A rental firm hires out robots to workshops for handling, machine tending and polishing. It needs a floor-standing six-axis industrial robot arm that can leave one customer on Friday and work for another on Monday. Hirers program it themselves, drive it into things, unplug it carelessly and store it for months. It must still know its position when it is plugged in again. A full-speed run into the end of any axis should cost no more than wear parts. The firm's fitters have ordinary hand tools and a lift truck.

The maker does sheet metal, welding, CNC machining and assembly in house. It buys forgings, castings of all kinds, extrusions, mouldings, rubber parts, gears, heat treatment and coatings from regional suppliers, and drives and electrical parts from stock ranges. The control cabinet is a separate project.

| Need | Target or limit |
|---|---|
| Output | 300 a year |
| Payload | 50 kg, its centre up to 250 mm beyond the tool face |
| Reach, base axis to wrist centre | 2,448 mm |
| Turn about the base | at least 300° |
| Speed | base, shoulder and elbow at least 100°/s; wrist axes at least 180°/s |
| Repeatability | 0.1 mm |
| Mass of the arm | at most 750 kg |
| Floor area at the foot, cables unplugged | at most 850 x 850 mm |
| Supply | three-phase 400 V, 10 kW |
| Surroundings | 0 to 45 °C, dust and splashes, IP54 |
| Tools | ISO 9409-1-100-6-M8 |
| Lift truck | fork blades 100 x 40 mm, up to 700 mm over their outsides |
| Works cost without cabinet | at most 18,000 euros |

---

**What the stretched arm asks**

The worst case is the arm level and stretched, with 50 kg (490 N) held 250 mm beyond the tool face. The tool face lies 245 mm from the wrist centre.

- Shoulder (J2): 490 N x 2.64 m = 1.29 kN m. The links and drives add an estimated 2.70, so 3.99 kN m.
- Elbow (J3): 490 N x 1.61 m = 0.79 kN m, plus about 0.60 for the links, so 1.39 kN m.
- Wrist bend (J5): 490 N x 0.495 m = 243 N m, plus about 22 for the wrist, so 265 N m. With J5 bent square, J4 sees the same.

**Decisions**

1. **Serial arm with a motor for each joint.** The axes lie 300 mm ahead of J1, 1,035 mm up the lower arm, then 185 mm up and 1,098 mm along the forearm. Stretched: 300 + 1,035 + √(1,098² + 185²) = 2,448 mm. A parallel linkage would keep the J3 motor low, but adds rods and bearings that a hire fleet must inspect.

2. **No balancer.** A counterweight 0.6 m behind J2 that took only half the load would weigh 1,995 / (9.81 x 0.6) = 339 kg and break the 750 kg limit. A spring or gas unit costs money and needs checking between hires. J2 therefore gets a 5 kW motor and a 159:1 reducer. The turret still has a lug with a 40 mm eye for a balancer or sling.

3. **Bought cycloidal reducers.** A planetary unit with 3 arcminutes of play would let the wrist move 2.1 mm at full reach. The cycloidal units also carry each link on their own angular-contact bearings, so no joint needs another main bearing.

| Axis | Static need, N m | Motor x ratio, before losses | Reducer class, N m | Rated / peak, N m | Speed |
|---|---|---|---|---|---|
| J1 | none | 19 x 128.5 = 2,442 | 1,960 | 1,960 / 4,900 | 140°/s |
| J2 | 3,990 | 32 x 159 = 5,088 | 4,900 | 4,300 / 7,500 | 113°/s |
| J3 | 1,390 | 19 x 129 = 2,451 | 1,570 | 1,560 / 3,900 | 139°/s |
| J4 | 265 | 4.8 x 91.9 = 441 | 980 | 330 / 980 | 220°/s |
| J5 | 265 | 3.2 x 121.5 = 389 | 600 | 305 / 920 | 220°/s |
| J6 | none | 2.4 x 59 = 142 | 410 | 112 / 335 | 300°/s |

   J1 only accelerates. The stretched arm has an estimated 1,000 kg m², so its peak torque reaches 140°/s (2.44 rad/s) in 0.5 s.

4. **Cables through J1 and J4.** A loop outside the base would be dragged through the whole turn. Both joints have hollow reducers, with tubes of 68 and 42 mm bore, and their motors stand beside the axis. Spur pairs drive them: 32 to 118 teeth at J1, 36 to 90 at J4.

5. **Wrist drives.** The J6 motor lies in the wrist housing, centred 16 mm ahead of J5, so its 3.2 kg costs J5 only 0.5 N m. Nested shafts and bevel gears would cost more. A J5 motor on its own axis would stand 192 mm out beside the wrist, and at 81:1 would give 3.2 x 81 = 259 N m, too little even before losses. It therefore sits 520 mm back in the forearm, with a 15 mm HTD belt and 32 to 48 teeth.

6. **Iron below, aluminium beyond.** J3 has 170 N m to spare, and iron is 2.6 times as dense as aluminium. Elbow housing, forearm and wrist housing are A356; base, turret and lower arm are iron. At the slimmest plain section of the lower arm's shank, a 248 x 152 mm box with 10 mm walls and rounded corners, J2's peak gives 7.5 kN m / 450 cm³ = 17 MPa.

7. **Four corner feet.** Eight M20 anchors lie 421 mm from the axis. A round flange for them would measure 880 mm; the feet span 737 mm. A hit on the J2 stop, 103 kN at 0.2 m, pulls an anchor with about 2 x 20,600 / (8 x 0.421) = 12 kN by that moment alone. Two tunnels of 130 x 66 mm, 520 mm apart, take the forks.

8. **Stops that crush.** At J1 a steel dog meets a slide between two honeycomb blocks. The drive's peak presses with 4,900 / 0.272 = 18 kN. A block yields at 76 x 20 mm x 52 MPa = 79 kN, and takes an estimated 3.2 kJ in 41 mm. J2 has two bumpers in series at each end: 1.9 kJ / 103 kN = 18.4 mm. With the drive still pushing (7,500 / 0.2 = 37.5 kN), and at the front the stretched arm's weight too (3,990 / 0.2 = 20 kN), it is 1.9 / 45.5 = 42 mm, more than the 27 or so that their 38 mm of honeycomb can crush, so they must be thicker. Rubber would need a longer stroke or a higher force.

9. **Position kept in store.** Two lithium D cells feed all six encoders, with the cabinet unplugged too. They sit under a gasketed box outside the connector panel, behind two screws.

10. **Grease and warmth.** Air stays above the grease in J1 to J4, so a 30 K rise should add no more than about 0.2 bar. J1, the largest room, has a relief vent. Filled at 20 °C, the joints use 25 K of that in a 45 °C room before the gears warm: J2 to J6 need vents too, or a sum of their running heat.

**Making 300 a year**

- Six links: sand castings with cores, 1.2° draft and 3 mm stock on machined faces. Die-casting tools would not pay at this volume.
- Gears: 16MnCr5, hobbed and case hardened.
- Tubes, adapter, tool flange, cable post, acetal liner, end washers and pulleys: turned. Tray, side plate, dog and slide: milled. Belt tension block: sawn bar. Gaskets: die-cut foam.
- Covers, panel, mast and plates: laser-cut sheet, bent where needed, with no tooling.
- Motor cap, cell box and terminal hood: moulded ABS, so walls and sealing flange are one piece.
- Bought: motors with brakes and encoders, reducers, belt, seals, connectors, clamps, honeycomb and fasteners.

**Harness**

Every motor's cables rise through J1 to a holder on a mast. The J1 and J2 branches leave behind it; the rest loops round J2, climbs inside the lower arm and loops round J3. Clamps on both sides of each joint that cables cross keep the twist in the free length. The J6 leads are short and plug in on the forearm, so they can be changed alone.

**Assembly**

1. Base on an open stand: J1 stop, reducer and centre gear.
2. Turret, bolted through the J1 carrier from below; cable tube, motor and mast.
3. J2 reducer, lower arm, J2 motor. The arm stays slung until the brake holds.
4. Elbow with the J3 reducer, then J3 motor, J4 drive and forearm.
5. J5 reducer, wrist housing, J6 drive, tool flange; fill with grease.
6. J6 leads and tray, J5 motor and belt, tensioned by two jack screws.
7. Harness, split covers, connector panel and cells.

**Check against the brief**

- Output: to be tested in the first batches; sand castings and laser-cut sheet suit 300 a year.
- Payload: not shown: J2's 310 N m to spare is 7% of its rating, with the links' share a guess and 45 °C left out. The links must be weighed and the motor's rating at 45 °C obtained; if J2 falls short, it needs a balancer or a larger motor. Lifting the payload stretched at full speed takes about 9.3 kW from J2, which its motor gives for 2 s only.
- Reach: met, 2,448 mm. Turn: met, 340°.
- Speed: met at base and elbow, 139°/s or more. The shoulder is geared for 113°/s, but its 100°/s is to be tested with the loaded arm stretched and the drives held to 10 kW. At the wrist, to be tested under load: at 180°/s the J5 motor turns at 3,645 rpm, above the 3,000 at which it gives its rated 1 kW; if it lacks torque there, it must be larger.
- Repeatability: to be tested with each pose approached from one side, as ISO 9283 measures it. On reversal 0.1 mm is missed: 0.2 mm of play in the J1 gears moves the wrist 0.2 / 118 / 34.86 x 2,448 = 0.12 mm, and each arcminute in the J1 reducer 2.1 / 3 = 0.7 mm. Programs must therefore come to fine positions from the same side; the firm must be asked if hirers can do so.
- Mass: met by my sum: 672 kg for the links with their drives leaves 78 kg for harness and covers. The 650 kg specified looks too low, so the first arm must be weighed.
- Floor area: met, 743 x 737 mm.
- Supply: not shown in continuous duty: the motors' ratings add up to 14.25 kW, and no work cycle is summed yet. Missed in peaks of about 20 kVA for 2 s. The cabinet must hold the drives to 10 kW together, which slows combined moves and hard starts. J2 lifting the stretched arm at 100°/s gives 9.3 x 100 / 113 = 8.2 kW at its shaft; with an estimated 15% lost in motor and drive, that draws 8.2 / 0.85 = 9.6 kW, too close to call without a test.
- IP54 and 0 to 45 °C: to be tested. Motors, plugs, hood, cell box, wrist and grease rooms are closed; the hollows of base, lower arm and forearm are open, so the sheathed leads and the J5 belt must stand dust and splashes. Unplugged, the two connectors lie open and need caps.
- End-of-travel runs: J1 to be tested, once bending of the plate over its slide is worked out; J2 too, once its bumpers are thicker. Missed on J3 to J5, which have only controller limits and brakes. Each needs a replaceable crush stop, sized for its energy at full speed; on J4, which turns 360°, it must travel or the range shrink. J6 has no end to strike: none of the arm's cables cross it, so only a tool's own hose could wind up.
- Position in store: to be tested for duration, after the encoders' draw is set against the cells' capacity.
- Tool face: met, six M8 on a 100 mm circle, with a 125 mm spigot. Forks: met with the blades set to 620 mm over their outsides, which leaves 15 mm beside each.
- Cost: not costed; quotes must be summed against the 18,000 euros. Sand castings, laser-cut covers and the missing balancer serve it.
- Service: changing the J1 reducer means taking the robot off the floor. That stays open. The turret's screws are reached from below, so the firm needs an open stand bolted to floor and feet, and a sling on turret and arm before they come out. Its fitters have only hand tools and a lift truck, so it must be asked whether it will keep these.

The model below has none of these changes yet; all must be made before release.

design.py (build123d, millimetres) builds the pieces and their assembly, and ends with product, the parts list, where each made piece names the folder of its shop programs. Its other words: bodies: what moves as one, the first standing still; joins: how the copies of a body hold; joints: a tree, each at 0 in the pose drawn; couples: gears, screws, belts and cables; cables: drawn only; order: each copy with the way it comes from, and how far; show: about six seconds of the product at work; stands: false if it is held, hung or bolted down; mounted: what a wall, door or bench holds; yearly: how many are made in a year; spec: the ratings, loads, sizes and flows of such a product; drives: what moves each axis; tools: tool points with their payload; unit: two parts of one bought reducer or screw. Part 1 of 5:

FILE: design.py
"""Six-axis industrial robot arm: 50 kg payload, 2448 mm reach, 650 kg."""

import functools
import math
from collections import namedtuple

from build123d import *


# ---------------------------------------------------------------- axes
SHOULDER_AHEAD = 300
SHOULDER_HEIGHT = 600
ARM_LENGTH = 1035
ELBOW_RISE = 185
FOREARM_LENGTH = 1098

J2 = Vector(-SHOULDER_AHEAD, 0, SHOULDER_HEIGHT)  # origin of the lower arm
J3 = J2 + (0, 0, ARM_LENGTH)  # origin of the elbow housing
J5 = J3 + (-FOREARM_LENGTH, 0, ELBOW_RISE)  # wrist centre, origin of the forearm and the wrist housing

STOCK = 3  # on every machined face of a casting
DRAFT = 1.2
LEAD_IN = 1
FIT = 0.04  # comes off pilots and shafts
SPIGOT_FIT = 0.12  # comes off a spigot that only lines a piece up for its screws
PRINT = 45  # how far a core stands out of its casting


def polar(radius, angle, centre=(0, 0)):
    return centre[0] + radius * math.cos(math.radians(angle)), centre[1] + radius * math.sin(math.radians(angle))


def circle_of(count, diameter, start=0, centre=(0, 0)):
    return [polar(diameter / 2, start + 360 * k / count, centre) for k in range(count)]


def groups_of(count, diameter, step):
    """Three groups of screws, one between each two crankshafts of a reducer."""
    return [polar(diameter / 2, middle + step * (k - (count - 1) / 2)) for middle in (60, 180, 300) for k in range(count)]


def grid(xs, ys):
    return [(x, y) for x in xs for y in ys]


def facing(origin, way, x_dir=None):
    """A plane that looks along way; its x is the robot's x, or up where it looks along x."""
    return Plane(origin, x_dir=x_dir or ((0, 0, 1) if abs(way[0]) > 0.99 else (1, 0, 0)), z_dir=way)


def flipped(plane):
    return Plane(plane.origin, x_dir=plane.x_dir, z_dir=-plane.z_dir)


def clocked(plane, angle):
    return Plane(plane.location * Rot(0, 0, angle))


def shifted(plane, x, y):
    return Plane(plane.location * Pos(x, y))


def tipped(plane, angle):
    """The plane with its z leant toward its x."""
    return Plane(plane.location * Rot(0, angle, 0))


def on_rim(centre, radius, angle, y):
    """A plane that looks outward from a round about a y axis."""
    (x, z), (out, up) = polar(radius, angle), polar(1, angle)
    return facing(centre + (x, y, z), (out, 0, up), FAR)


def on_round(radius, angle, z):
    """A plane that looks outward from a round about the z axis."""
    return facing((*polar(radius, angle), z), (*polar(1, angle), 0), UP)


def local(plane, origin):
    """The same plane in the coordinates of the link whose origin is given."""
    return Plane(plane.origin - origin, x_dir=plane.x_dir, z_dir=plane.z_dir)


UP, DOWN, AHEAD, BACK, FAR, NEAR = (0, 0, 1), (0, 0, -1), (-1, 0, 0), (1, 0, 0), (0, 1, 0), (0, -1, 0)
SIDE = Plane.XZ  # a side view: x to the right, z up; offsets run toward -y
ABOUT_Y = facing((0, 0, 0), FAR)
ABOUT_X = facing((0, 0, 0), BACK)

# ---------------------------------------------------------------- screws
Thread = namedtuple("Thread", "pitch core clear head key spot")
METRIC = {
    4: Thread(0.7, 3.3, 4.5, 7, 3, 8),
    5: Thread(0.8, 4.2, 5.5, 8.5, 4, 10),
    6: Thread(1, 5, 6.6, 10, 5, 12),
    8: Thread(1.25, 6.8, 9, 13, 6, 15),
    10: Thread(1.5, 8.5, 11, 16, 8, 18),
    12: Thread(1.75, 10.2, 13.5, 18, 10, 20),
    16: Thread(2, 14, 17.5, 24, 14, 26),
}


class Screws(namedtuple("Screws", "size length grip spots")):
    """A set of like screws: grip is what lies under their heads, spots are their places on the joint face."""

    @property
    def tapped(self):
        return math.ceil(self.length - self.grip + 1.5 * METRIC[self.size].pitch)

    @property
    def drilled(self):
        return math.ceil(self.tapped + 2 * METRIC[self.size].pitch)


# The links of aluminium come from the foundry heat treated to T6. A hardened washer is captive on each M8 screw that carries one:
# 24 kN on 137 mm2 is 175 MPa, half of what the casting bears
WASHER_D, WASHER_THICK, WASHER_SPOT = 16, 1.6, 17

# Each moulded lid stands on spacers round its screws, which squeeze its foam gasket by 30 per cent
Gasket = namedtuple("Gasket", "outside window screws")
FOAM, SQUEEZED, LID_WALL, SPACER_D, SPACER_HOLE = 2, 1.4, 3, 7, 7.4

# ---------------------------------------------------------------- bought drives
# Two-stage cycloidal reducers
# flange, thick: the case's flange; pilot: its spigot; back: how far it reaches into the housing; nose: how far the case stands out;
# carrier, out: the output's diameter and face; sun: the input gear; shank: the input's shaft; tube: the way for the cables
Reducer = namedtuple("Reducer", "name ratio kg flange thick pilot back nose carrier out sun shank tube case_screws out_screws")
J1_REDUCER = Reducer("hollow cycloidal reducer 1960 N m, sealed underneath", 34.86, 62, 400, 30, 345, 55, 58, 304, 71, 112, 96, 76,
                     Screws(12, 50, 30, circle_of(24, 372, 7.5)), Screws(12, 150, 126, groups_of(4, 276, 13)))
J2_REDUCER = Reducer("cycloidal reducer 4900 N m", 159, 40, 318, 20, 270, 65, 42, 226, 55, 30, 28, 0,
                     Screws(12, 40, 20, circle_of(16, 295, 11.25)), Screws(16, 45, 24, groups_of(4, 184, 18)))
J3_REDUCER = Reducer("cycloidal reducer 1570 N m", 129, 26, 300, 22, 240, 55, 40, 200, 52, 30, 28, 0,
                     Screws(12, 45, 22, circle_of(16, 275, 11.25)), Screws(12, 40, 22, groups_of(4, 160, 18)))
J4_REDUCER = Reducer("hollow cycloidal reducer 980 N m", 36.75, 20, 280, 18, 222, 60, 26, 192, 36, 76, 66, 50,
                     Screws(10, 40, 18, circle_of(12, 246, 15)), Screws(8, 30, 19, circle_of(24, 166, 7.5)))
J5_REDUCER = Reducer("cycloidal reducer 600 N m, sealed at both ends", 81, 7.5, 184, 15, 150, 28, 26, 124, 36, 20, 20, 0,
                     Screws(8, 30, 15, circle_of(16, 168, 11.25)), Screws(8, 25, 14, groups_of(3, 96, 22)))
J6_REDUCER = Reducer("cycloidal reducer 410 N m", 59, 6.3, 172, 18, 136, 25, 40, 116, 50, 18, 16, 0,
                     Screws(6, 65, 54, circle_of(16, 156, 11.25)), Screws(8, 25, 14, circle_of(6, 82, 45)))
PILOT_LENGTH, SKIRT_STEP = 18, 6  # behind its pilot, a case is thinner by the step
J1_TUBE_LAND = (96, 14, 3)  # boss under the J1 carrier, in which the cable tube is sealed: diameter, height and lead-in
INPUT_SEAL, SHAFT_SEAL = (4, 3), (5, 5)  # lip seals on the input of J5 and in each motor: radial height and width
J1_SEAT_D = J1_REDUCER.pilot + 0.2  # H7 is finer than the mill holds at this size, and no gear is centred by it
SEAT_DEPTH = 20
SPIGOT_DEPTH = 6  # of the recess that centres a link on a carrier
DOWEL_D, DOWEL_LENGTH, DOWEL_HOLE = 6, 12, 6.5  # clocks each link on its carrier
DOWEL_FLOAT = 0.5  # each way, in the link's radial slot: the recess alone centres the link
CORD, GLAND = 2, (2.7, 1.5)  # O-rings, and the width and depth of their grooves
RECESS_LEAD_IN = 0.5  # under the recess that holds an O-ring round a motor's pilot

# AC servo motors with shaft seal, brake and absolute encoder
# collar, reach: where the shaft's shoulder and end lie; key: width, height and length (DIN 6885); sockets: plug, place across and along for power and encoder
# outlet: how high the cable leaves an angled plug, whose length is then taken sideways
Plug = namedtuple("Plug", "name d length thread pitch outlet", defaults=[1, 0])
J2_PLUG = Plug("keyed power plug M40, 6 poles 630 V 70 A", 46, 80, 40, 1.5)
POWER_PLUG = Plug("keyed power plug M23, 6 poles 630 V 28 A", 26, 46, 23)
WRIST_PLUG = Plug("keyed power plug M15, 6 poles 630 V 14 A", 19, 42, 15)
ENCODER_PLUG = Plug("signal plug M12, A-coded, 8 poles 30 V 2 A", 16, 28, 12)
ANGLED_POWER_PLUG, ANGLED_ENCODER_PLUG = (plug._replace(name=f"angled {plug.name}", length=24, outlet=18) for plug in (WRIST_PLUG, ENCODER_PLUG))
Motor = namedtuple("Motor", "name kg frame length flange pilot shaft collar reach key tap angled sockets screws")
MAIN_MOTOR = Motor("AC servo motor 400 V 3 kW 19 N m 12 A, wound for 3000 rpm, with 24 V brake and 23-bit encoder", 21, 174, 256, 18, 114.3, 35, 12, 79, (10, 8, 50), 8,
                   True, ((POWER_PLUG, -18, 202), (ENCODER_PLUG, 18, 202)), Screws(12, 40, 18, circle_of(4, 200, 45)))
J2_MOTOR = MAIN_MOTOR._replace(name="AC servo motor 400 V 5 kW 32 N m 21 A, wound for 3000 rpm (10 kW for 2 s), with 24 V brake and 23-bit encoder", kg=27, length=310,
                               sockets=((J2_PLUG, -18, 240), (ENCODER_PLUG, 26, 254)))
J4_MOTOR = Motor("AC servo motor 400 V 1.5 kW 4.8 N m with 24 V brake and 23-bit encoder", 8, 130, 200, 12, 110, 22, 10, 55, (6, 6, 32), 6,
                 True, ((POWER_PLUG, -18, 158), (ENCODER_PLUG, 18, 158)), Screws(8, 30, 12, circle_of(4, 145, 45)))
J5_MOTOR = Motor("AC servo motor 400 V 1 kW 3.2 N m with 24 V brake and 23-bit encoder", 4.2, 90, 192, 9, 80, 19, 22, 45, (6, 6, 18), 6,
                 True, ((WRIST_PLUG, -12, 164), (ENCODER_PLUG, 12, 164)), Screws(6, 16, 9, circle_of(4, 100, 45)))
J6_MOTOR = Motor("AC servo motor 400 V 750 W 2.4 N m with 24 V brake and 23-bit encoder", 3.2, 80, 168, 8, 70, 19, 6, 35, (6, 6, 22), 6,
                 False, ((ANGLED_POWER_PLUG, 14, 138), (ANGLED_ENCODER_PLUG, 14, 114)), Screws(5, 20, 8, circle_of(4, 90, 45)))
SOCKET_THREAD = 8
MOTOR_SEAT_DEPTH = 6

# ---------------------------------------------------------------- where the drives sit
J1_SEAT = facing((0, 0, 175), UP, NEAR)
J2_SEAT = facing(J2 + (0, 85, 0), FAR)
J3_SEAT = facing(J3 + (0, 180, 0), FAR)
J4_SEAT = facing(J3 + (-360, 0, ELBOW_RISE), AHEAD)
J5_SEAT = facing(J5 + (0, 100, 0), NEAR)
J6_SEAT = facing(J5 + (-172, 0, 0), AHEAD)
J1_OUT, J2_OUT, J3_OUT = J1_SEAT.offset(J1_REDUCER.out), J2_SEAT.offset(J2_REDUCER.out), J3_SEAT.offset(J3_REDUCER.out)
J4_OUT, J5_OUT, J6_OUT = J4_SEAT.offset(J4_REDUCER.out), J5_SEAT.offset(J5_REDUCER.out), J6_SEAT.offset(J6_REDUCER.out)

# Spur stages of the two hollow joints
# length, hub: of the pinion; pilot, flange: of the reducer's input sleeve; web: of the wheel; washer: diameter and thickness
Stage = namedtuple("Stage", "module pinion wheel width length hub pilot flange web washer screws")
J1_STAGE = Stage(2, 32, 118, 28, 69, 50, 92, 132, 14, (46, 8), Screws(8, 25, 14, circle_of(6, 113, 30)))
J4_STAGE = Stage(1.5, 36, 90, 20, 64, 38, 62, 92, 12, (32, 6), Screws(6, 20, 12, circle_of(6, 78, 30)))
BACKLASH = 0.2  # of a pair: it outlasts 0.15 on the centre distance and the growth in hardening
PINION_OVER = 2  # the pinion is wider than its wheel by this on each side
# An end washer's spigot fills the hub's bore to within this of the shaft's end, so its screw clamps the hub against the shoulder.
# The washers yield at 57 kN (J1), 40 kN (J4) and over 100 kN (J5); their screws pull 28, 15 and 10 kN
END_GAP = 0.5


def centres(stage):
    return stage.module * (stage.pinion + stage.wheel) / 2


J1_MOTOR_TURN = 18
J1_MOTOR_SEAT = facing((0, -centres(J1_STAGE), 392), UP, (*polar(1, J1_MOTOR_TURN), 0))
J2_MOTOR_SEAT = facing(J2 + (0, -90, 0), NEAR)
J3_MOTOR_SEAT = facing(J3 + (0, 14, 0), NEAR)
J4_MOTOR_SEAT = facing(J3 + (-140, -centres(J4_STAGE), ELBOW_RISE), BACK, FAR)
J6_MOTOR_SEAT = facing(J5 + (-100, 0, 0), BACK, NEAR)
J1_WHEEL_SEAT = facing((0, 0, J1_MOTOR_SEAT.origin.Z - MAIN_MOTOR.collar - J1_STAGE.length + PINION_OVER), UP, NEAR)
J4_WHEEL_SEAT = facing((J4_MOTOR_SEAT.origin.X - J4_MOTOR.collar - J4_STAGE.length + PINION_OVER, 0, J5.Z), BACK, NEAR)

# J5 belt drive, HTD 5M, 1.5:1
BELT_PITCH, BELT_LENGTH, BELT_WIDTH, BELT_BACK = 5, 1240, 15, 1.7
PULLEY_LENGTH, PULLEY_RIM, PULLEY_WASHER, FLANGE_FLARE = 24, 7, 5, 0.5
GROOVE_DEPTH, GROOVE_ROOT, GROOVE_FLANK, GROOVE_TIP = 2.16, 1.6, 7, 0.48  # the HTD 5M groove: its depth, root radius, flank angle and tip radius
Pulley = namedtuple("Pulley", "teeth d flange")
MOTOR_PULLEY, INPUT_PULLEY = (Pulley(teeth, teeth * BELT_PITCH / math.pi - 1.14, flange) for teeth, flange in ((32, 57), (48, 82)))
BELT_SPAN = (BELT_LENGTH - (MOTOR_PULLEY.teeth + INPUT_PULLEY.teeth) * BELT_PITCH / 2) / 2
BELT_DIP = 2
J5_MOTOR_AT = polar(BELT_SPAN, -BELT_DIP)
PLATE_THICK = 7.94
J5_MOTOR_SEAT = facing(J5 + (J5_MOTOR_AT[0], 108, J5_MOTOR_AT[1]), NEAR, UP)
J5_SHAFT_SEAT = facing(J5 + (0, J5_MOTOR_SEAT.origin.Y, 0), NEAR, UP)  # the reducer's shaft end repeats the motor's

# ---------------------------------------------------------------- base
BASE_SKIRT, BASE_DECK, BASE_WALL = 10, 170, 12
BASE_BOTTOM = [(-350, 0, 900), (-336, -230, 90), (-182, -348, 8), (200, -348, 8), (312, -236, 50)]  # half the plan: x, y, corner radius
BASE_TOP = [(-234, 0, 900), (-224, -208, 70), (-84, -344, 8), (104, -344, 8), (216, -232, 40)]
FOOT_ANGLES, FOOT_ROOT, FOOT_TIP, FOOT_WIDTH, FOOT_HEIGHT = (45, 135, 225, 315), 310, 450, (214, 172), 30
ANCHOR_HOLE, ANCHOR_SPOT, ANCHOR_SEAT, ANCHOR_RADIUS, ANCHOR_PITCH = 22, 38, 27, 418, 96  # for M20 anchors
ANCHORS = [polar(side * ANCHOR_PITCH / 2, corner + 90, polar(ANCHOR_RADIUS, corner)) for corner in FOOT_ANGLES for side in (-1, 1)]
TUNNEL_Y, TUNNEL_Z, TUNNEL_SIZE, TUNNEL_FLARE = 260, 120, (130, 66), 45  # for a lift truck's forks
TUNNEL_FRONT, TUNNEL_THROAT, TUNNEL_BACK = -340, -120, 320
BASE_COLLAR = (140, 200)  # underside and radius of the ring that takes the reducer's screws
BOX_FRONT, BOX_BACK, BOX_WIDTH, BOX_TOP = 212, 330, 280, 200
PANEL_SEAT = facing((BOX_BACK, 0, 105), BACK, FAR)  # the panel and all that it carries
PANEL_SIZE, PANEL_THICK, PANEL_OPENING = (268, 170), 6.35, (224, 126)
PANEL_SCREWS = Screws(6, 16, PANEL_THICK, grid((-123, 0, 123), (-74, 74)))
# Heavy connectors, each with one lever on its long side, which swings away from the other: name, flange, body, place and fixing holes
Inlet = namedtuple("Inlet", "name flange body at screws")
POWER_INLET = Inlet("modular heavy connector size 24B with one side lever, 12 poles 690 V 40 A, 16 poles 500 V 16 A, 12 poles 250 V 10 A", (140, 44), (112, 35), (-30, 32), Screws(4, 10, 5, grid((-95, 35), (16, 48))))
SIGNAL_INLET = Inlet("heavy connector size 10B with one side lever, 42 poles 250 V 10 A", (94, 44), (65, 35), (-52, -32), Screws(4, 10, 5, grid((-93.5, -10.5), (-48, -16))))
INLET_BEHIND = 18  # how far an insert reaches behind its flange
# A hood behind the panel shuts in both inserts and the divider; every cable leaves it by a rubber entry plate, which seals and grips it
HOOD_SEAT = flipped(shifted(PANEL_SEAT, -8, 0))
HOOD_SIZE, HOOD_FLANGE, HOOD_DEPTH = (168, 106), (196, 118, 10), 56
HOOD_SCREWS = Screws(4, 10, SQUEEZED + LID_WALL, grid((-91, 91), (-32, 32)))
HOOD_GASKET = Gasket(HOOD_FLANGE, (HOOD_SIZE[0] - 2 * LID_WALL, HOOD_SIZE[1] - 2 * LID_WALL, 7), HOOD_SCREWS)
ENTRY_SIZE, ENTRY_AT, ENTRY_LIP = (110, 84), (-19, 0), 3
CELL_D, CELL_LENGTH = 34.2, 61.5  # the largest D cell of IEC 60086
CELL_SEAT = clocked(shifted(PANEL_SEAT, 96, 0), 90).offset(PANEL_THICK)  # on the outside: the cells are changed with the panel shut
CELL_PLACES = [side * (CELL_D / 2 + 0.3) for side in (-1, 1)]
CELL_ROOM, CELL_WALL, CELL_FLANGE, LEAD_ROOM = (2 * CELL_D + 1.8, CELL_LENGTH + 1.8, CELL_D + 0.3), 2.5, (100, 86, 5, (0, 7)), (44, 14)
CELL_LEVEL, LEAD_ROOM_AT = SQUEEZED + CELL_D / 2, (CELL_ROOM[1] + LEAD_ROOM[1]) / 2
CELL_SCREWS = Screws(4, 10, SQUEEZED + LID_WALL, [(-43, 0), (43, 0)])
# Two cells in, six encoders out; its two inputs look through a window in the panel
DIVIDER_SEAT = flipped(shifted(CELL_SEAT, 0, LEAD_ROOM_AT).offset(-PANEL_THICK))
DIVIDER_SIZE, DIVIDER_EARS, DIVIDER_NOSE, DIVIDER_PITCH = (56, 16, 14), 80, (34, 8), 8
DIVIDER_SCREWS = Screws(4, 8, 3, [(-34, 0), (34, 0)])
CELL_GASKET = Gasket(CELL_FLANGE, (DIVIDER_NOSE[0] + 1, DIVIDER_NOSE[1] + 1, 1, (0, LEAD_ROOM_AT)), CELL_SCREWS)  # the cells lie on it
# Earth lugs lie on bare, machined seats, each under a screw of its own
EARTH_SCREW, EARTH_TAIL, EARTH_BOSS = Screws(6, 8, 2, [(0, 0)]), 22, 18
EARTH_SEAT = clocked(flipped(shifted(PANEL_SEAT, 16, -38)), 90)
BASE_EARTH_SEAT = facing((186, 0, BASE_COLLAR[0] - 3), DOWN, NEAR)
# J1 stop: a dog under the turret, its foot sunk in a pocket, meets a slide 1 degree beyond the range. The slide lies between two crush blocks.
STOP_RADIUS, STOP_FOOT, STOP_SUNK, STOP_CORNER, STOP_WIDTH, STOP_HIGH = 272, (56, 80), 18, 9, (26, 32), 28
STOP_SCREWS = Screws(10, 25, 8, grid((-14, 14), (-28, 28)))
SLIDE_WAY, SLIDE_SUNK, SLIDE_LENGTH, SLIDE_PLAY, CRUSH_MPA = (76, 230), 20, 70, 0.2, 52
SLIDE_LUG, SLIDE_WIDTH, SLIDE_HIGH = 52, (51, 62), 56
CRUSH_BLOCK = (SLIDE_WAY[0], (SLIDE_WAY[1] - SLIDE_LENGTH) // 2, SLIDE_SUNK)
SLIDE_SEAT = facing((STOP_RADIUS, 0, BOX_TOP - SLIDE_SUNK), UP)
STOP_BOSS = (88, 190, 19)  # under the slide's way
KEEPER_SEAT, KEEPER_SIZE, KEEPER_THICK, KEEPER_WINDOW = SLIDE_SEAT.offset(SLIDE_SUNK), (114, 250), 9.53, (SLIDE_LUG + 2, 150)
KEEPER_SCREWS = Screws(8, 25, KEEPER_THICK, grid((-48, 48), (-54, -18, 18, 54)))
POINTER_ANGLE, POINTER_THICK, POINTER_HEIGHT = 90, 3.04, 69  # zero mark of J1
POINTER_WIDTH, POINTER_FOOT, POINTER_SHOULDER, POINTER_TIP = 34, 26, 50, 3
POINTER_SPOT, POINTER_SUNK = (-4, POINTER_FOOT + 6, -POINTER_WIDTH / 2 - 4, POINTER_WIDTH / 2 + 4, 9), 2
POINTER_SEAT = clocked(facing((*polar(234, POINTER_ANGLE), BASE_DECK - POINTER_SUNK), UP), POINTER_ANGLE)
POINTER_SCREWS = Screws(5, 10, POINTER_THICK, [(17, -9), (17, 9)])

# ---------------------------------------------------------------- turret
TURRET_FLOOR = J1_OUT.origin.Z - SPIGOT_DEPTH
TURRET_RIM, TURRET_RIM_TOP = 233, 264
DRUM_R, DRUM_TOP, DRUM_WALL = 214, 368, 13
# Beyond a step on the far side the drum's roof slopes away, under the lower arm at the end of the rear stop's stroke
SLOPE_FROM, SLOPE_ANGLE, SLOPE_STEP = -14, 19, 134
DRUM_SLOPE = Plane(Pos(SLOPE_FROM, 0, DRUM_TOP) * Rot(0, SLOPE_ANGLE, 0) * Plane.YZ.location)  # it looks down the slope
RING_R, RING_NEAR, DISH_R, DISH_FLOOR = 162, -38, 139, 0
RING_BAND, RING_BAND_Y = 3, (-24, 20)  # stands proud round the dish's rim
TURRET_NOSE = [(-296, 60, 24), (-296, -34, 24)]  # circles: place and radius
UPRIGHT_FOOT, DISH_FOOT = [(-272, 294, 46), (-190, 294, 46)], [(-262, 310, 26), (-187, 310, 26)]
# a wall that sweeps out toward its foot: y at its top and foot, z where it bends and ends
UPRIGHT_FLARE, DISH_FLARE = (RING_NEAR, -85, 420, 246), (DISH_FLOOR - 1, -100, 470, 280)
UPRIGHT_FAR, UPRIGHT_STEP = 150, (-236, 282)
HUB_ROOM = [(-250, -250), (250, -250), (250, 180), (-78, 180), (-102, 148), (-250, 148)]  # for the lower arm, on the J2 reducer's face
UPRIGHT_RECESS, RECESS_Y = [(-380, 440, 5), (-304, 303, 5), (-345, 303), (-420, 440)], (4, 62)
UPRIGHT_POCKET = [(-366, 432, 10), (-288, 292, 12), (-228, 292, 8), (-228, 384, 8), (-158, 384, 8), (-158, 470, 8), (-230, 432, 60), (-310, 424, 120)]  # from the far side
POCKET_FLARE = (DISH_FLOOR + 14, -88, 466, 268)
# the drum's wall sweeps up into the dish: height, x at its front, a point of its arc, y at the fin
SWEEP_ROWS = [(346, -212, (-194, -85), -149), (385, -226, (-194, -68), -116), (430, -244, (-198, -32), -54), (486, -262, (-205, -10), -11)]
FIN, FIN_X = [(-30, 530), (-48, 520, 20), (-100, 388, 40), (-160, 360), (-30, 360)], (-160, -144)
J1_PEDESTAL, J1_PLINTH, J1_PLINTH_DEPTH, J1_BOSS_R = 152, 180, (86, 126), 16
PLINTH_PAD = (48, 16, 3)
SIDE_TAB, SIDE_TAB_NEAR = (170, 262, 307, 320), 106
HARNESS_TAB, HARNESS_TAB_FAR = (-137, -87, 296, 328), 302
RATING_PLATE, RATING_THICK, RATING_ANGLE = (36, 56), 0.76, 208
RATING_SEAT = on_round(DRUM_R + 3, RATING_ANGLE, 316)
LUG_AT, LUG_D, LUG_BORE, LUG_HALF = (357, 546), 94, 40, 32
HORN, HORN_HALF = [(*LUG_AT, 36), (118, 350, 14), (190, 290, 14)], 15
DOG_SEAT = facing((-STOP_RADIUS, 0, TURRET_FLOOR + STOP_SUNK), DOWN, AHEAD)
DECK_SEAT = facing((0, 0, DRUM_TOP + 4), UP)
DECK = [(0, 0, 58), (92, 58, 32), (92, 74, 32), (70, 74, 32)]
J1_TUBE_FLANGE, J1_TUBE_WALL = (112, 8), 4
J1_TUBE_SCREWS = Screws(6, 16, J1_TUBE_FLANGE[1], circle_of(4, 96, 45))
J1_TUBE_LENGTH, J1_TUBE_SEAT = 268, 22
J1_TUBE_RINGS = (10, 259)  # O-rings below the flange: one in the deck, one in the carrier
MAST_SEAT = shifted(DECK_SEAT, 72, 64)
MAST_WIDTH, MAST_HEIGHT, MAST_THICK, MAST_BEND, MAST_FOOT, MAST_HEAD, MAST_WINDOW = 64, 260, 6.35, 11, 58, 64, (22, 170)
MAST_SCREWS = Screws(8, 16, MAST_THICK, [(38, -18), (38, 18)])
HOLDER_SEAT = shifted(MAST_SEAT, -40, 0).offset(MAST_HEIGHT)
HOLDER_D, HOLDER_CENTRE, HOLDER_WAY = 120, 62, 52
HOLDER_SCREWS = Screws(6, 20, MAST_THICK, [(0, -13), (0, 13)])
ARCH_R, ARCH_RISE = math.hypot(HOLDER_SEAT.origin.X, HOLDER_SEAT.origin.Y), 6

# ---------------------------------------------------------------- lower arm
ARM_PARTING = 252
# along the arm, half its width, near and far side, radius of the near and the far corners
ARM_ROWS = [(0, 166, 170, 318, 24, 36), (55, 164, 166, 321, 24, 34), (110, 155, 162, 323, 24, 34), (170, 141, 159, 324, 24, 36), (230, 133, 156, 327, 24, 38), (320, 128, 158, 326, 24, 40), (430, 131, 144, 322, 24, 42),
            (520, 132, 138, 318, 24, 42), (640, 128, 143, 308, 24, 42), (715, 124, 148, 300, 24, 42), (760, 128, 138, 299, 24, 42), (800, 137, 118, 301, 20, 44),
            (880, 141, 116, 318, 20, 42), (1000, 148, 116, 331, 20, 34)]
ARM_ROOM = [(70, 132, 180, 302, 18, 28), (120, 141, 176, 310, 16, 26), (200, 125, 169, 315, 16, 28), (320, 118, 168, 316, 16, 31), (430, 121, 154, 312, 16, 33), (520, 122, 148, 308, 16, 33),
            (640, 118, 153, 298, 16, 33), (715, 114, 158, 290, 16, 30), (770, 117, 190, 289, 14, 26), (825, 120, 238, 295, 12, 20), (870, 112, 246, 304, 12, 20), (930, 92, 260, 316, 12, 20)]
LOW_HUB_R, LOW_HUB_Y = 168, (156, 326)
TOP_HUB_R, TOP_HUB_FAR = 166, 344
SKIRT_R, SKIRT_Y = (159, 166), 111
ARM_LEDGE, ARM_BLOCK = 796, 180
ARM_NOTCH = [(-200, 838), (-68, 838, 12), (-50, 876, 6), (52, 876, 6), (78, 900, 60), (200, 930)]  # under the J3 reducer
BLOCK_POCKET, BLOCK_POCKET_DEPTH = [(72, 826, 14), (122, 822, 8), (126, 940), (52, 940)], 14
# the lug that meets the J2 stops, its rib and its cheek: y, then half the width or the diameter, and the place
STOP_LUG = [(190, 98, 176, 220), (100, 62, 178, 218), (12, 44, 180, 216)]
# The J2 stops lie flat on the lug's flanks at 92 degrees forward and 102 back. Each is two crush bumpers: one on the turret's bracket, one let into the lug.
J2_STOP_ANGLES, J2_STOP_Y, J2_STOP_RADIUS = (-92, 102), 48, 200
J2_BUMPER, BUMPER_MPA, BUMPER_SCREWS = (70, 35, 22), 45, Screws(5, 10, 3, [(-20, 0), (20, 0)])
LUG_FLANK = math.degrees(math.atan2(STOP_LUG[1][1] - STOP_LUG[2][1], STOP_LUG[1][0] - STOP_LUG[2][0]))
LUG_HALF_WIDTH = STOP_LUG[2][1] + (J2_STOP_Y - STOP_LUG[2][0]) * math.tan(math.radians(LUG_FLANK))
LUG_FLANKS = [tipped(facing((side * LUG_HALF_WIDTH, J2_STOP_Y, J2_STOP_RADIUS), (-side, 0, 0), FAR), LUG_FLANK) for side in (-1, 1)]  # they look into the lug
J2_STOPS = [Plane(Pos(J2) * Rot(0, angle, 0) * flank.location).offset(-J2_BUMPER[2]) for flank, angle in zip(LUG_FLANKS, J2_STOP_ANGLES)]
LUG_SEATS = [Plane(Pos(J2) * flipped(flank.offset(J2_BUMPER[2])).location) for flank in LUG_FLANKS]
J2_BRACKETS = [[(-430, 540), (-518, 540), (-518, 506, 6), (-394, 446), (-386, 470)], [(-160, 510), (-160, 418), (-98, 464, 6), (-98, 510)]]
LUG_WAY = 170  # over the rear stop the upright's wall is set back to this radius, so the lug passes it
LUG_RIB = [(175, 10, 204, 268), (50, 7, 205, 218)]
LUG_CHEEK = [(185, 112, (66, 238)), (92, 72, (78, 221))]
HUB_HOLE = 96  # cored through the web of each hub
HUB_MOUTH, HUB_COVER_D, HUB_COVER_THICK, GROMMET_HOLE = 216, 250, 1.9, 64  # far side
HUB_COVER_SCREWS = Screws(5, 12, HUB_COVER_THICK, circle_of(6, 234))
HUB_COVER_SPLIT = 0.4  # each cover is two halves and its grommet is slit, so they go on round the harness
LOW_COVER_SEAT = facing(J2 + (0, LOW_HUB_Y[1] + 3, 0), FAR)
TOP_COVER_SEAT = facing(J3 + (0, TOP_HUB_FAR + 3, 0), FAR)
ARM_SLOT = (46, 92, 511)
CLAMP_PADS = [facing((0, 151, 342), NEAR), facing((0, 174, 818), NEAR)]  # for the screws of the harness clamps inside
CLAMP_PAD, CLAMP_FOOT = (78, 40), (56, 20, 12)
CLAMP_SCREWS = Screws(8, 30, 19, [(-20, 0), (20, 0)])
FRONT_PAD, FRONT_PAD_HALF = (-149, -120, 830, 880), 30
ARM_MARK_BOSS, ARM_MARK_SEAT = 16, facing((0, ARM_BLOCK - 4, 866), NEAR)
ARM_EARTH_SEAT = shifted(clocked(J2_OUT, 120), 72, 0).offset(30)  # in the lower hub

# ---------------------------------------------------------------- elbow housing
DISC_R, DISC_NEAR = 154, 100
BARREL_R, BARREL_BACK, BARREL_DOME = 143, -162, 72
# height, front, back, near and far side, corner radius
GUSSET_ROWS = [(-138, -56, -10, 104, 174, 10), (-80, -126, -60, 76, 175, 14), (-10, -178, -92, 34, 176, 18), (50, -236, -116, -16, 172, 26), (125, -290, -146, -66, 136, 36), (185, -300, -186, -70, 70, 44)]
GUSSET_ROOM = [(-60, -124, -84, 84, 160, 8), (-10, -162, -104, 50, 162, 9), (50, -218, -130, 2, 158, 15), (110, -266, -154, -42, 132, 24)]
MARK_PAD, MARK_PAD_Y = (-342, -222, ELBOW_RISE - 46, ELBOW_RISE + 52), -152
MARK_PAD_SCREWS = Screws(5, 8, 0, grid((-286, -262), (ELBOW_RISE + 20, ELBOW_RISE + 42)))  # for a tool's brackets
VALVE_PAD, VALVE_PAD_HALF = (-330, -276, ELBOW_RISE + 130, ELBOW_RISE + BARREL_R + 7), 20
PORT_BOSS = (34, 4)
PEDESTAL_SIDE, PEDESTAL_SCREWS = facing(J4_MOTOR_SEAT.origin - (0, J4_MOTOR.frame / 2, 0), NEAR), Screws(5, 8, 0, grid((-34,), (-46, 46)))  # for a tool's cable bracket
SEAL_BOSS_R = 44
J4_SEAL, SEAL_PRESS = (50, 62, 7), 0.3  # lip seal on the cable tube (DIN 3760)
J4_SEAL_SEAT = facing((J4_MOTOR_SEAT.origin.X, 0, J5.Z), BACK)
J4_TUBE_FLANGE, J4_TUBE_WALL, J4_TUBE_AHEAD, J4_TUBE_BEHIND = (86, 8), 4, 80, 258
J4_TUBE_RINGS = (12,)  # O-ring in the carrier
J4_TUBE_SCREWS = Screws(5, 16, J4_TUBE_FLANGE[1], circle_of(4, 70, 45))

# ---------------------------------------------------------------- forearm
ROOT_R, ROOT_FRONT, ROOT_BACK, ROOT_SKIRT = 141, 655, 717, 134
# along the forearm, half its height, near and far side, radius of the near and the far corners
FOREARM_ROWS = [(0, 105, -60, 141, 40, 30), (110, 109, -70, 139, 50, 34), (250, 115, -90, 136, 66, 40), (400, 121, -110, 134, 86, 50), (520, 126, -124, 133, 106, 64),
                (610, 129, -130, 133, 118, 92), (690, 131, -132, 132, 124, 122)]
FOREARM_ROOM = [(-10, 98, -66, 122, 34, 20), (110, 101, -68, 122, 44, 24), (250, 107, -84, 123, 58, 30), (400, 113, -102, 123, 78, 41), (520, 118, -115, 123, 98, 55),
                (610, 120, -120, 122, 109, 83), (681, 118, -118, 118, 111, 109)]
RIM_AT_WRIST, RIM_SLOPE = 108, 13  # the open side falls back toward the wrist
ROOT_HOLE, ROOT_BACK_FACE = 120, 190
NOSE_R, NOSE_FAR, ROOT_PAD = 107, 160, 84
ROOT_PAD_SEAT, ROOT_PAD_SCREWS = facing(J5 + (0, -ROOT_R - 6, 0), NEAR), Screws(5, 8, 0, [(696, -16), (696, 16)])
WALL_SEAT = facing(J5 + (0, J5_MOTOR_SEAT.origin.Y + PLATE_THICK, 0), NEAR)
BELT_BOX, BELT_BOX_RIM, BELT_FLOOR = [(0, 0, 96), (*J5_MOTOR_AT, 76)], 14, 132  # far side
BELT_COVER_SEAT = facing(J5 + (0, 165, 0), FAR)
BELT_COVER_THICK = 3.04
PLATE_SIZE, PLATE_SLOT = (104, 136), 8
PLATE_WASHER = (6.4, 17, 3)  # DIN 7349, bridges a slot
PLATE_SCREWS = Screws(6, 20, PLATE_THICK + PLATE_WASHER[2], grid((J5_MOTOR_AT[0] - 36, J5_MOTOR_AT[0] + 36), (J5_MOTOR_AT[1] - 57, J5_MOTOR_AT[1] + 57)))
BELT_WAY = 72
WALL_COVER, WALL_COVER_THICK, WALL_WINDOW = (304, 456, -84, 78), 1.9, (326, 416, -56, 16)  # the belt's tension is tried through the window
WALL_COVER_TOP = WALL_SEAT.offset(WALL_COVER_THICK)
WALL_COVER_SCREWS = Screws(5, 10, WALL_COVER_THICK, grid((WALL_COVER[0] + 12, WALL_COVER[1] - 12), (WALL_COVER[2] + 10,)))
CLIP_HIGH, CLIP_LOOP, CLIP_FOOT = 24, 20, 2
CLIP_SCREWS = Screws(5, 12, WALL_COVER_THICK + CLIP_FOOT, [(358, 62), (434, 62)])
# The J6 leads plug in on a tab of the wall cover: its level, width and height, and the sockets' height and spacing
TAB_LEVEL, TAB_WIDTH, TAB_HIGH, SOCKET_HIGH, SOCKET_PITCH = CLIP_SCREWS.spots[0][1] - CLIP_LOOP, 50, 32, 18, 22
TAB_X, SOCKET_NUT, SOCKET_TAIL = WALL_COVER[0] - 2 * WALL_COVER_THICK, 3, 22
COUPLINGS = [(plug, facing(WALL_SEAT.from_local_coords((TAB_X, TAB_LEVEL + side * SOCKET_PITCH / 2, SOCKET_HIGH)), AHEAD)) for side, plug in ((-1, WRIST_PLUG), (1, ENCODER_PLUG))]
# Two jack screws push the J5 motor back to tension the belt
TENSION_BLOCK, TENSION_SEAT, JACK_HIGH = (14.29, 64, 19.05), shifted(WALL_SEAT, 441, J5_MOTOR_AT[1]), 11
TENSION_SCREWS = Screws(5, 30, WALL_COVER_THICK + TENSION_BLOCK[2], [(0, -9), (0, 9)])
JACK_SCREWS = Screws(5, 50, 50, [(-23, 0), (23, 0)])
JACK_SEAT = facing((J5_MOTOR_SEAT.origin.X - J5_MOTOR.frame / 2, WALL_COVER_TOP.origin.Y - JACK_HIGH, J5_MOTOR_SEAT.origin.Z), AHEAD)
JACK_HEAD, JACK_NUT = (8, 3.5), (8, 4.7)  # ISO 4017, threaded up to its head, and ISO 4032
FOREARM_EARTH_SEAT = facing(J5 + (622, 112, -38), NEAR, DOWN)  # below the J4 tube, where a driver reaches it

# ---------------------------------------------------------------- cable guide
# Tray, liner and wrist housing make one closed room for the J6 leads: lid and side plate go on with liquid gasket, and a grommet shuts the post
GUIDE_RISE, GUIDE_LENGTH, GUIDE_R = 13, 170, (55, 36)
GUIDE_END = polar(GUIDE_LENGTH, GUIDE_RISE)
GUIDE = [(0, 0, GUIDE_R[0]), (*GUIDE_END, GUIDE_R[1])]
GUIDE_DEPTH, GUIDE_FLOOR, GUIDE_WALL, GUIDE_LID, GUIDE_MOUTH = 25, 5, 9, 1.9, 88
GUIDE_SEAT = facing(J5 + (0, -89, 0), NEAR)
POST_D, POST_BORE, POST_WINDOW = 54, 30, (24, 44)
POST_LENGTH = WALL_SEAT.origin.Y - GUIDE_SEAT.origin.Y
POST_CIRCLE, POST_WINDOW_AT = 42, 26
POST_SPOTS = circle_of(3, POST_CIRCLE, 180, GUIDE_END)
GUIDE_SCREWS = Screws(4, 12, GUIDE_FLOOR, POST_SPOTS)
POST_SCREWS = Screws(5, 25, BELT_FLOOR - 2 - WALL_SEAT.origin.Y, POST_SPOTS)
POST_GROMMET, POST_GROMMET_SUNK = (POST_BORE - 1, 16), 18
GROMMET_RIB_D, GROMMET_RIB_WIDTH, GROMMET_RIBS = POST_BORE + 3.4, 3.6, (-4, 4)  # the bore squeezes them by 12 per cent of the wall
# The liner is pressed into the tray and runs in the side plate on an O-ring. It centres the tray, whose screws are tightened last.
LINER_BORE, LINER_ROUND, LINER_PRESS, LINER_PLAY = 80, 2.5, 0.08, 0.4
LINER_ABOVE, LINER_BELOW, LINER_FLANGE = 6.5, 19, (96, 1.6)
LINER_RING, LINER_RING_AT, LINER_ROOT = 85, 10, 84.6

# ---------------------------------------------------------------- wrist
WRIST_R, WRIST_DISC_R, WRIST_BACK, WRIST_SIDE, WRIST_HOLE = 86, 92, 72, -68, 66
# along the wrist, near and far side, half its height, corner radius
WRIST_ROWS = [(-122, -58, 56, 72, 40), (-40, -62, 60, 77, 22), (WRIST_BACK + STOCK, -62, 58, 68, 12)]
WRIST_ROOM = (-54, 46, -48, 48)  # round the J6 motor
WRIST_DISC_NEAR, WRIST_PAD, WRIST_PAD_TOP = 40, (-88, -18, -50, -18), 86
WRIST_PAD_SIDE, WRIST_PAD_SCREWS = SIDE.offset(-WRIST_PAD[2]), Screws(4, 6, 0, grid((-76, -30), (79,)))  # for a tool's cable bracket
ADAPTER_THICK, ADAPTER_PILOT, ADAPTER_SPIGOT = 36, 120, 10
WRIST_SEAT = J6_SEAT.offset(-ADAPTER_THICK)
SIDE_SEAT = facing(J5 + (0, WRIST_SIDE, 0), NEAR)
SIDE_PLATE, SIDE_THICK, SIDE_HUB, SIDE_MOUTH = [(0, 0, 72), (-64, 0, 33)], 5, (98, 19), 114
SIDE_SCREWS = Screws(4, 12, SIDE_THICK, [(-89, 0), (-68, 29), (-68, -29), polar(64.5, 60), polar(64.5, -60)])
CAP_SEAT = facing(J5 + (WRIST_BACK, sum(WRIST_ROOM[:2]) / 2, 0), BACK)  # centred on the opening
CAP_SIZE, CAP_FLANGE, CAP_DEPTH = (102, 100), (130, 112, 10), 29
CAP_SCREWS = Screws(4, 12, SQUEEZED + LID_WALL, grid((-58, 58), (-30, 30)))
CAP_GASKET = Gasket(CAP_FLANGE, (WRIST_ROOM[3] - WRIST_ROOM[2], WRIST_ROOM[1] - WRIST_ROOM[0], 12), CAP_SCREWS)
# Tool flange to ISO 9409-1-100-6-M8
FLANGE_D, FLANGE_THICK, FLANGE_SKIRT, FLANGE_BORE = 140, 23, 8, 40
FLANGE_SPIGOT, FLANGE_RECESS = (125, 8), (63, 6)  # h8 and H7, with their depths
TOOL_FACE = J6_OUT.offset(FLANGE_THICK)
TOOL_SCREWS = Screws(8, 12, 0, circle_of(6, 100, 30))
TOOL_DOWEL = (8, 10, (50, 0))
RELIEF_R, RELIEF_WEB, RELIEF_CORNER, RELIEF_DEPTH = (36, 57), 12, 6, 1  # the tool bears on the rim, the hub and three webs

# Grease ports, each closed by a taper plug: the face of the wall, the way out, and the length of the way in.
# Every reducer is flushed from one port to another on its other side:
#   J1 from the base's box, by a line to the foot of the case, up to the drum's wall; J2, J3, J4 and J6 from the carrier to the housing; J5 across its case.
# The outlets of J1 to J4 are level ports: the semi-fluid grease runs off there before they are plugged, and air stays above it. J1 keeps 6.8 l under 3.1 l of air,
# and a vent in its roof; its gutter drains by a sump. 30 K of warming makes 0.15 to 0.2 bar in J1 to J4, where the seals bear 0.3. The top port of J4 is its filler.
# J5 and J6 take a weighed charge, which leaves a fifth of their room to air
PORT, PORT_PITCH, PORT_PLUG, PORT_TAPPED, PORT_DRILLED, GREASE_WAY = 10, 1, 8, 10, 12, 5
LINE_D, LINE_Z, LINE_X, LINE_ANGLE, FITTING_LENGTH = 8, 131, 262, 20, 20
SUMP, SUMP_FLOOR, SUMP_ANGLE = (172, 198, -15, 15, 6), 246, 45
J1_LEVEL, J1_LEVEL_ANGLE, J2_LEVEL, J4_LEVEL = 330, 25, 20, 23
BASE_PORTS = [(facing((LINE_X, BOX_WIDTH / 2 - 1, LINE_Z), FAR), (BOX_WIDTH - PANEL_OPENING[0]) / 2 - 1)]
TURRET_VENT = (facing((*polar(170, -22), DRUM_TOP), UP), 16)
TURRET_PORTS = [(on_round(DRUM_R + 1, J1_LEVEL_ANGLE, J1_LEVEL), 15), (on_round(TURRET_RIM, SUMP_ANGLE, SUMP_FLOOR + 6), TURRET_RIM - SUMP[1]), (on_rim(J2, RING_R - 1, J2_LEVEL, 30), 18)]
ELBOW_PORTS = [(on_rim(J3, DISC_R + 1, 20, 126), 19), (facing(J4_MOTOR_SEAT.origin + (-48, -J4_MOTOR.frame / 2 - PORT_BOSS[1], 0), NEAR), 26),
               (facing(J3 + (-252, 0, ELBOW_RISE + BARREL_R - 4), UP), 13),
               (facing(J3 + (-290, *polar(BARREL_R - 4, J4_LEVEL, (0, ELBOW_RISE))), (0, *polar(1, J4_LEVEL))), 13)]
ADAPTER_PORT = (on_round(WRIST_R, 0, -25), 26)
J1_INLET = (on_round((J1_REDUCER.pilot - FIT) / 2 - SKIRT_STEP, 90 + LINE_ANGLE, LINE_Z - J1_SEAT.origin.Z), 15)
J5_PORTS = [(on_round(J5_REDUCER.flange / 2, angle, J5_REDUCER.thick / 2), 28) for angle in (90, 270)]
WRIST_PORT = (facing(J5 + (-30, -60, -76), NEAR), Screws(10, 10, 0, [(0, 0)]))  # takes the holder of a tool's hose

# Zero marks: drilled dots that stand side by side across each joint's gap at its zero
# After a flat cell they need only tell the motor's turn, 5 mm or more at the marks: its angle within the turn is absolute, and the controller keeps it
MARK_D, MARK_DEPTH, MARK_POINT, MARK_INSET = 3, 1.5, 0.9, 5
TURRET_MARKS = [on_round(TURRET_RIM, POINTER_ANGLE, TURRET_FLOOR + 6)]
ARM_MARKS = [on_rim(J2, SKIRT_R[1] - 2, 0, SKIRT_Y + MARK_INSET), shifted(ARM_MARK_SEAT, J2.X, J2.Z)]
ELBOW_MARKS = [on_rim(J3, DISC_R, -90, J3_SEAT.origin.Y - 2 * MARK_INSET)]
FOREARM_MARKS = [shifted(ROOT_PAD_SEAT, ROOT_BACK - 2 * MARK_INSET, 0)]
WRIST_MARKS = [on_rim(J5, WRIST_DISC_R, 135, J5_OUT.origin.Y + SPIGOT_DEPTH - MARK_INSET)]
FLANGE_MARKS = [on_round(FLANGE_D / 2, 90, MARK_INSET - FLANGE_SKIRT)]
CASE_MARKS = {r.name: [on_round(radius, angle, z - MARK_INSET)] for r, radius, angle, z in (
    *((r, r.flange / 2, angle, r.thick) for r, angle in ((J2_REDUCER, 0), (J4_REDUCER, -90), (J5_REDUCER, 135))), (J6_REDUCER, J6_REDUCER.pilot / 2 + 3, 90, J6_REDUCER.nose))}

# Harness clamps, one on each side of every joint: they keep its twist to the free length between them, and off the plugs.
# Each squeezes a slit rubber insert, which has a way for every cable, a little smaller than the cable
# high: of the bore's middle; stud: none where the clamp has a tapped foot. The cables run along a seat's x
Clamp = namedtuple("Clamp", "bore high wide band stud", defaults=[16, 3, Screws(8, 10, 0, [(0, 0)])])
CLAMP_BOSS, DECK_BOSS_TOP, TRUNK_D, GRIP = 24, DRUM_TOP + 8, 36, 0.4
BASE_RUN, BASE_RUN_ANGLE = 52, 45  # height and heading of the harness in the base

BASE_CLAMP, BASE_CLAMP_SEAT = Clamp(56, BASE_COLLAR[0] - BASE_RUN), facing((*polar(185, BASE_RUN_ANGLE), BASE_COLLAR[0]), DOWN, (*polar(1, BASE_RUN_ANGLE), 0))
TURRET_CLAMP, DECK_CLAMP_SEAT = Clamp(TRUNK_D, 22), facing((-26, 108, DECK_BOSS_TOP), UP, AHEAD)
TAB_CLAMP_SEAT = shifted(tipped(facing((sum(HARNESS_TAB[:2]) / 2, 0, HARNESS_TAB[3]), UP, FAR), DRAFT), HARNESS_TAB_FAR - 17, 0)
ARM_CLAMP, ARM_CLAMP_SEATS = Clamp(TRUNK_D, 72, stud=None), [facing(J2 + plane.offset(-CLAMP_SCREWS.grip).origin, FAR, UP) for plane in CLAMP_PADS]
# The harness crosses the lower arm's plane where J3's range turns it equally far from both sides of the shank
ELBOW_CLAMP, ELBOW_CLAMP_SEAT = Clamp(TRUNK_D, 62), tipped(on_rim(J3, DISC_R + 4, 138, 166), DRAFT)
BRANCH_CLAMP = Clamp(26, 40)
BRANCH_CLAMP_SEATS = [facing((106, -56, DECK_BOSS_TOP), UP, NEAR), clocked(facing((-84, -14, DECK_BOSS_TOP), UP), 222), facing(J5 + (594, 112, 18), NEAR, UP)]
WRIST_CLAMP, WRIST_CLAMP_ANGLE, WRIST_CLAMP_WALL = Clamp(14, 18, 10, 3, Screws(5, 8, 0, [(0, 0)])), 110, 20
WRIST_CLAMP_SEAT = clocked(flipped(on_rim(J5, SIDE_MOUTH / 2 - 3, WRIST_CLAMP_ANGLE, -57)), -90)
TRAY_CLAMP, TRAY_CLAMP_SEAT = Clamp(14, 10, 10, 2, Screws(4, GUIDE_FLOOR, 0, [(0, 0)])), clocked(shifted(GUIDE_SEAT.offset(GUIDE_FLOOR), 84, 4), 23)
# Between those two the J6 leads wind 2.5 turns round the J5 axis, as loose cores. Over the range they open and close between radius 27 and 36:
# 11 times the thickest core's diameter or more, and clear of the liner
COIL_R, COIL_QUARTERS, COIL_DROP = 31, 10, 8


# ================================================================ sketches and features
def outline(corners):
    """A face through corners (x, y) or (x, y, radius)."""
    points = [Vector(c[0], c[1]) for c in corners]
    bends = []
    for k, (point, corner) in enumerate(zip(points, corners)):
        if len(corner) < 3 or not corner[2]:
            bends.append((point, None, point))
            continue
        a, b = (points[k - 1] - point).normalized(), (points[(k + 1) % len(points)] - point).normalized()
        half, r = math.acos(a.dot(b)) / 2, corner[2]
        bends.append((point + a * (r / math.tan(half)), point + (a + b).normalized() * (r / math.sin(half) - r), point + b * (r / math.tan(half))))
    return closed(bends)


def closed(bends):
    """A face from arcs (start, middle, end) and the straights between them."""
    curves = []
    for (start, middle, end), following in zip(bends, bends[1:] + bends[:1]):
        if middle is not None:
            curves.append(Edge.make_three_point_arc(start, middle, end))
        if (Vector(end) - Vector(following[0])).length > 1e-6:
            curves.append(Edge.make_line(end, following[0]))
    return Face(Wire(curves))


def tangent_angle(a, b):
    """The outward direction of the straight that runs anticlockwise from circle a to circle b."""
    return math.degrees(math.atan2(b[1] - a[1], b[0] - a[0]) - math.acos((a[2] - b[2]) / math.dist(a[:2], b[:2])))


def wrap(circles, grow=0):
    """The face that a band draws round circles (x, y, radius), listed anticlockwise."""
    bends = []
    for k, c in enumerate(circles):
        start = tangent_angle(circles[k - 1], c)
        sweep = (tangent_angle(c, circles[(k + 1) % len(circles)]) - start) % 360
        bends.append(tuple(polar(c[2] + grow, start + sweep * t, c) for t in (0, 0.5, 1)))
    return closed(bends)


def rim_spots(circles, inset, round_first, along, round_second):
    """Screw places along the rim of a cover that wraps two circles."""
    first, second = circles
    spots = []
    for c, other, count in ((first, second, round_first), (second, first, round_second)):
        start, end = tangent_angle(other, c), tangent_angle(c, other)
        spots += [polar(c[2] - inset, start + (end - start) % 360 * k / (count - 1), c) for k in range(count)]
        a, b = polar(c[2] - inset, end, c), polar(other[2] - inset, end, other)
        spots += [(a[0] + (b[0] - a[0]) * k / (along + 1), a[1] + (b[1] - a[1]) * k / (along + 1)) for k in range(1, along + 1)]
    return spots


def oblong(x0, x1, y0, y1, radius=0):
    return outline([(x0, y0, radius), (x1, y0, radius), (x1, y1, radius), (x0, y1, radius)])


def panel(width, height, radius=0, centre=(0, 0)):
    return oblong(centre[0] - width / 2, centre[0] + width / 2, centre[1] - height / 2, centre[1] + height / 2, radius)


def disc(diameter, centre=(0, 0)):
    return Face(Wire.make_circle(diameter / 2, Plane((*centre, 0))))


def pad(face, plane, z0, z1, mode=Mode.ADD, edge=(0, 0)):
    """Extrudes a face from z0 to z1 of a plane; edge rounds the rim at each end."""
    with BuildPart() as feature:
        extrude(plane.offset(z0) * face, amount=z1 - z0, dir=plane.z_dir)
        for z, radius in zip((z0, z1), edge):
            if radius:
                fillet([e for e in feature.edges() if all(abs(plane.to_local_coords(e @ t).Z - z) < 1e-4 for t in (0, 0.5, 1))], radius)
    add(feature.part, mode=mode)


def seam(radius):
    """Blends the feature that was added last into what it stands on."""
    fillet(edges(Select.NEW).sort_by(Axis.Z), radius)


def cut(face, plane, z0, z1, edge=(0, 0)):
    pad(face, plane, z0, z1, Mode.SUBTRACT, edge)


def blend(faces, plane, mode=Mode.ADD, ruled=True, edge=0):
    """Lofts through (z, face) pairs of a plane; edge rounds the rim at the last one."""
    with BuildPart() as feature:
        loft([plane.offset(z) * face for z, face in faces], ruled=ruled)
        if edge:
            fillet([e for e in feature.edges() if all(abs(plane.to_local_coords(e @ t).Z - faces[-1][0]) < 1e-3 for t in (0, 0.5, 1))], edge)
    add(feature.part, mode=mode)


def drawn(face, plane, below, above, edge=0, mode=Mode.ADD):
    """Extrudes a face both ways from a plane, with draft; edge rounds the rim at each end."""
    halves = []
    for height, way in ((below, -1), (above, 1)):
        if height:
            with BuildPart() as half:
                extrude(face, amount=height, dir=UP, taper=DRAFT)
                if edge:
                    fillet(half.edges().group_by(Axis.Z)[-1], edge)
            halves.append(plane * (half.part if way > 0 else half.part.mirror(Plane.XY)))
    add(Part() + halves, mode=mode)


def turned(corners):
    """The solid that a half section (radius, z[, corner radius]) sweeps about z."""
    with BuildPart() as feature:
        revolve(Plane.XZ * outline(corners), Axis.Z)
    return feature.part


def turn(corners, plane=Plane.XY, mode=Mode.ADD, spots=((0, 0),)):
    tool = turned(corners)
    with Locations([plane.location * Pos(x, y) for x, y in spots]):
        add(tool, mode=mode)


def bore(corners, plane=Plane.XY, spots=((0, 0),)):
    turn(corners, plane, Mode.SUBTRACT, spots)


def ring(inner, outer, z0, z1):
    """The half section of a ring, from its diameters."""
    return [(inner / 2, z0), (outer / 2, z0), (outer / 2, z1), (inner / 2, z1)]


def lean(height):
    return height * math.tan(math.radians(DRAFT))


def face_off(plane, diameter, spots=((0, 0),)):
    """Takes the stock off a round face."""
    bore(ring(0, diameter, 0, STOCK + 1), plane, spots)


def seat(plane, diameter, depth):
    """An H7 seat with its lead-in, sunk below a plane."""
    r = diameter / 2
    bore([(0, -depth), (r, -depth), (r, -LEAD_IN), (r + LEAD_IN, 0), (0, 0)], plane)


def motor_seat(plane, motor):
    """An H7 seat with a recess at its mouth, in which the motor's flange squeezes an O-ring."""
    r, (wide, deep) = motor.pilot / 2, GLAND
    bore([(0, -MOTOR_SEAT_DEPTH), (r, -MOTOR_SEAT_DEPTH), (r, -deep - RECESS_LEAD_IN), (r + RECESS_LEAD_IN, -deep), (r + wide, -deep), (r + wide, 0), (0, 0)], plane)


def marks(planes, origin=Vector()):
    for plane in planes:
        bore([(0, 2), (MARK_D / 2, 2), (MARK_D / 2, -MARK_DEPTH), (0, -MARK_DEPTH - MARK_POINT)], local(plane, origin))


def tap(plane, screws):
    """Tapped holes below a plane."""
    major, core = screws.size / 2, METRIC[screws.size].core / 2
    bore([(0, 0), (major, 0), (major, -screws.tapped), (core, -screws.tapped), (core, -screws.drilled), (0, -screws.drilled - drill_point(2 * core))], plane, screws.spots)


def drill_point(diameter):
    return diameter / 2 * math.tan(math.radians(20))


def clear(plane, screws, sink=0, spot=0):
    """Clearance holes above a plane; sink is the depth of a spot face or counterbore over the heads' seat."""
    hole, seat_r = METRIC[screws.size].clear / 2, (spot or METRIC[screws.size].spot) / 2
    top = [(seat_r, screws.grip), (seat_r, screws.grip + sink), (0, screws.grip + sink)] if sink else [(0, screws.grip)]
    bore([(0, 0), (hole, 0), (hole, screws.grip), *top], plane, screws.spots)


def section(u0, u1, v0, v1, radii, parting):
    """A rounded rectangle whose sides lean in from the parting at v; radii run anticlockwise from (u0, v0)."""
    low, high = lean(parting - v0), lean(v1 - parting)
    return outline([(u0 + low, v0, radii[0]), (u1 - low, v0, radii[1]), (u1, parting), (u1 - high, v1, radii[2]), (u0 + high, v1, radii[3]), (u0, parting)])


def even(rows, count):
    """Rows at even steps, on curves that pass through the given ones and never overshoot them."""
    steps = [b[0] - a[0] for a, b in zip(rows, rows[1:])]
    rates = [[(v - u) / h for u, v in zip(a, b)] for a, b, h in zip(rows, rows[1:], steps)]
    slopes = [rates[0], *([2 * p * q / (p + q) if p * q > 0 else 0 for p, q in zip(a, b)] for a, b in zip(rates, rates[1:])), rates[-1]]
    out = []
    for i in range(count):
        s, k = i * sum(steps) / (count - 1), 0
        while k < len(steps) - 1 and s > steps[k]:
            s, k = s - steps[k], k + 1
        t, h = s / steps[k], steps[k]
        out.append([(1 + 2 * t) * (1 - t) ** 2 * a + t * (1 - t) ** 2 * h * p + t * t * (3 - 2 * t) * b + t * t * (t - 1) * h * q for a, b, p, q in zip(rows[k], rows[k + 1], slopes[k], slopes[k + 1])])
    return out


def dowel_hole(plane, spot, diameter=DOWEL_D, depth=DOWEL_HOLE):
    """A reamed blind hole below a plane."""
    r, drill = diameter / 2, diameter / 2 - 0.1
    bore([(0, 0), (r, 0), (r, -depth), (drill, -depth), (drill, -depth - 1), (0, -depth - 1 - drill_point(2 * drill))], plane, [spot])


def dowel_way(spot):
    """The outline of a dowel's slot, which points at the axis."""
    way = math.degrees(math.atan2(spot[1], spot[0]))
    return wrap([(*polar(side * DOWEL_FLOAT, way, spot), (DOWEL_D + FIT) / 2) for side in (-1, 1)])


def dowel_slot(plane, spot):
    cut(dowel_way(spot), plane, -DOWEL_HOLE, 0)


def dowel_spot(reducer):
    return polar(math.hypot(*reducer.out_screws.spots[0]), 15 if reducer is J6_REDUCER else 0)


def ports(places, origin=Vector()):
    for plane, wall in places:
        bore(ring(0, PORT, -wall - 1, 2), local(plane, origin))
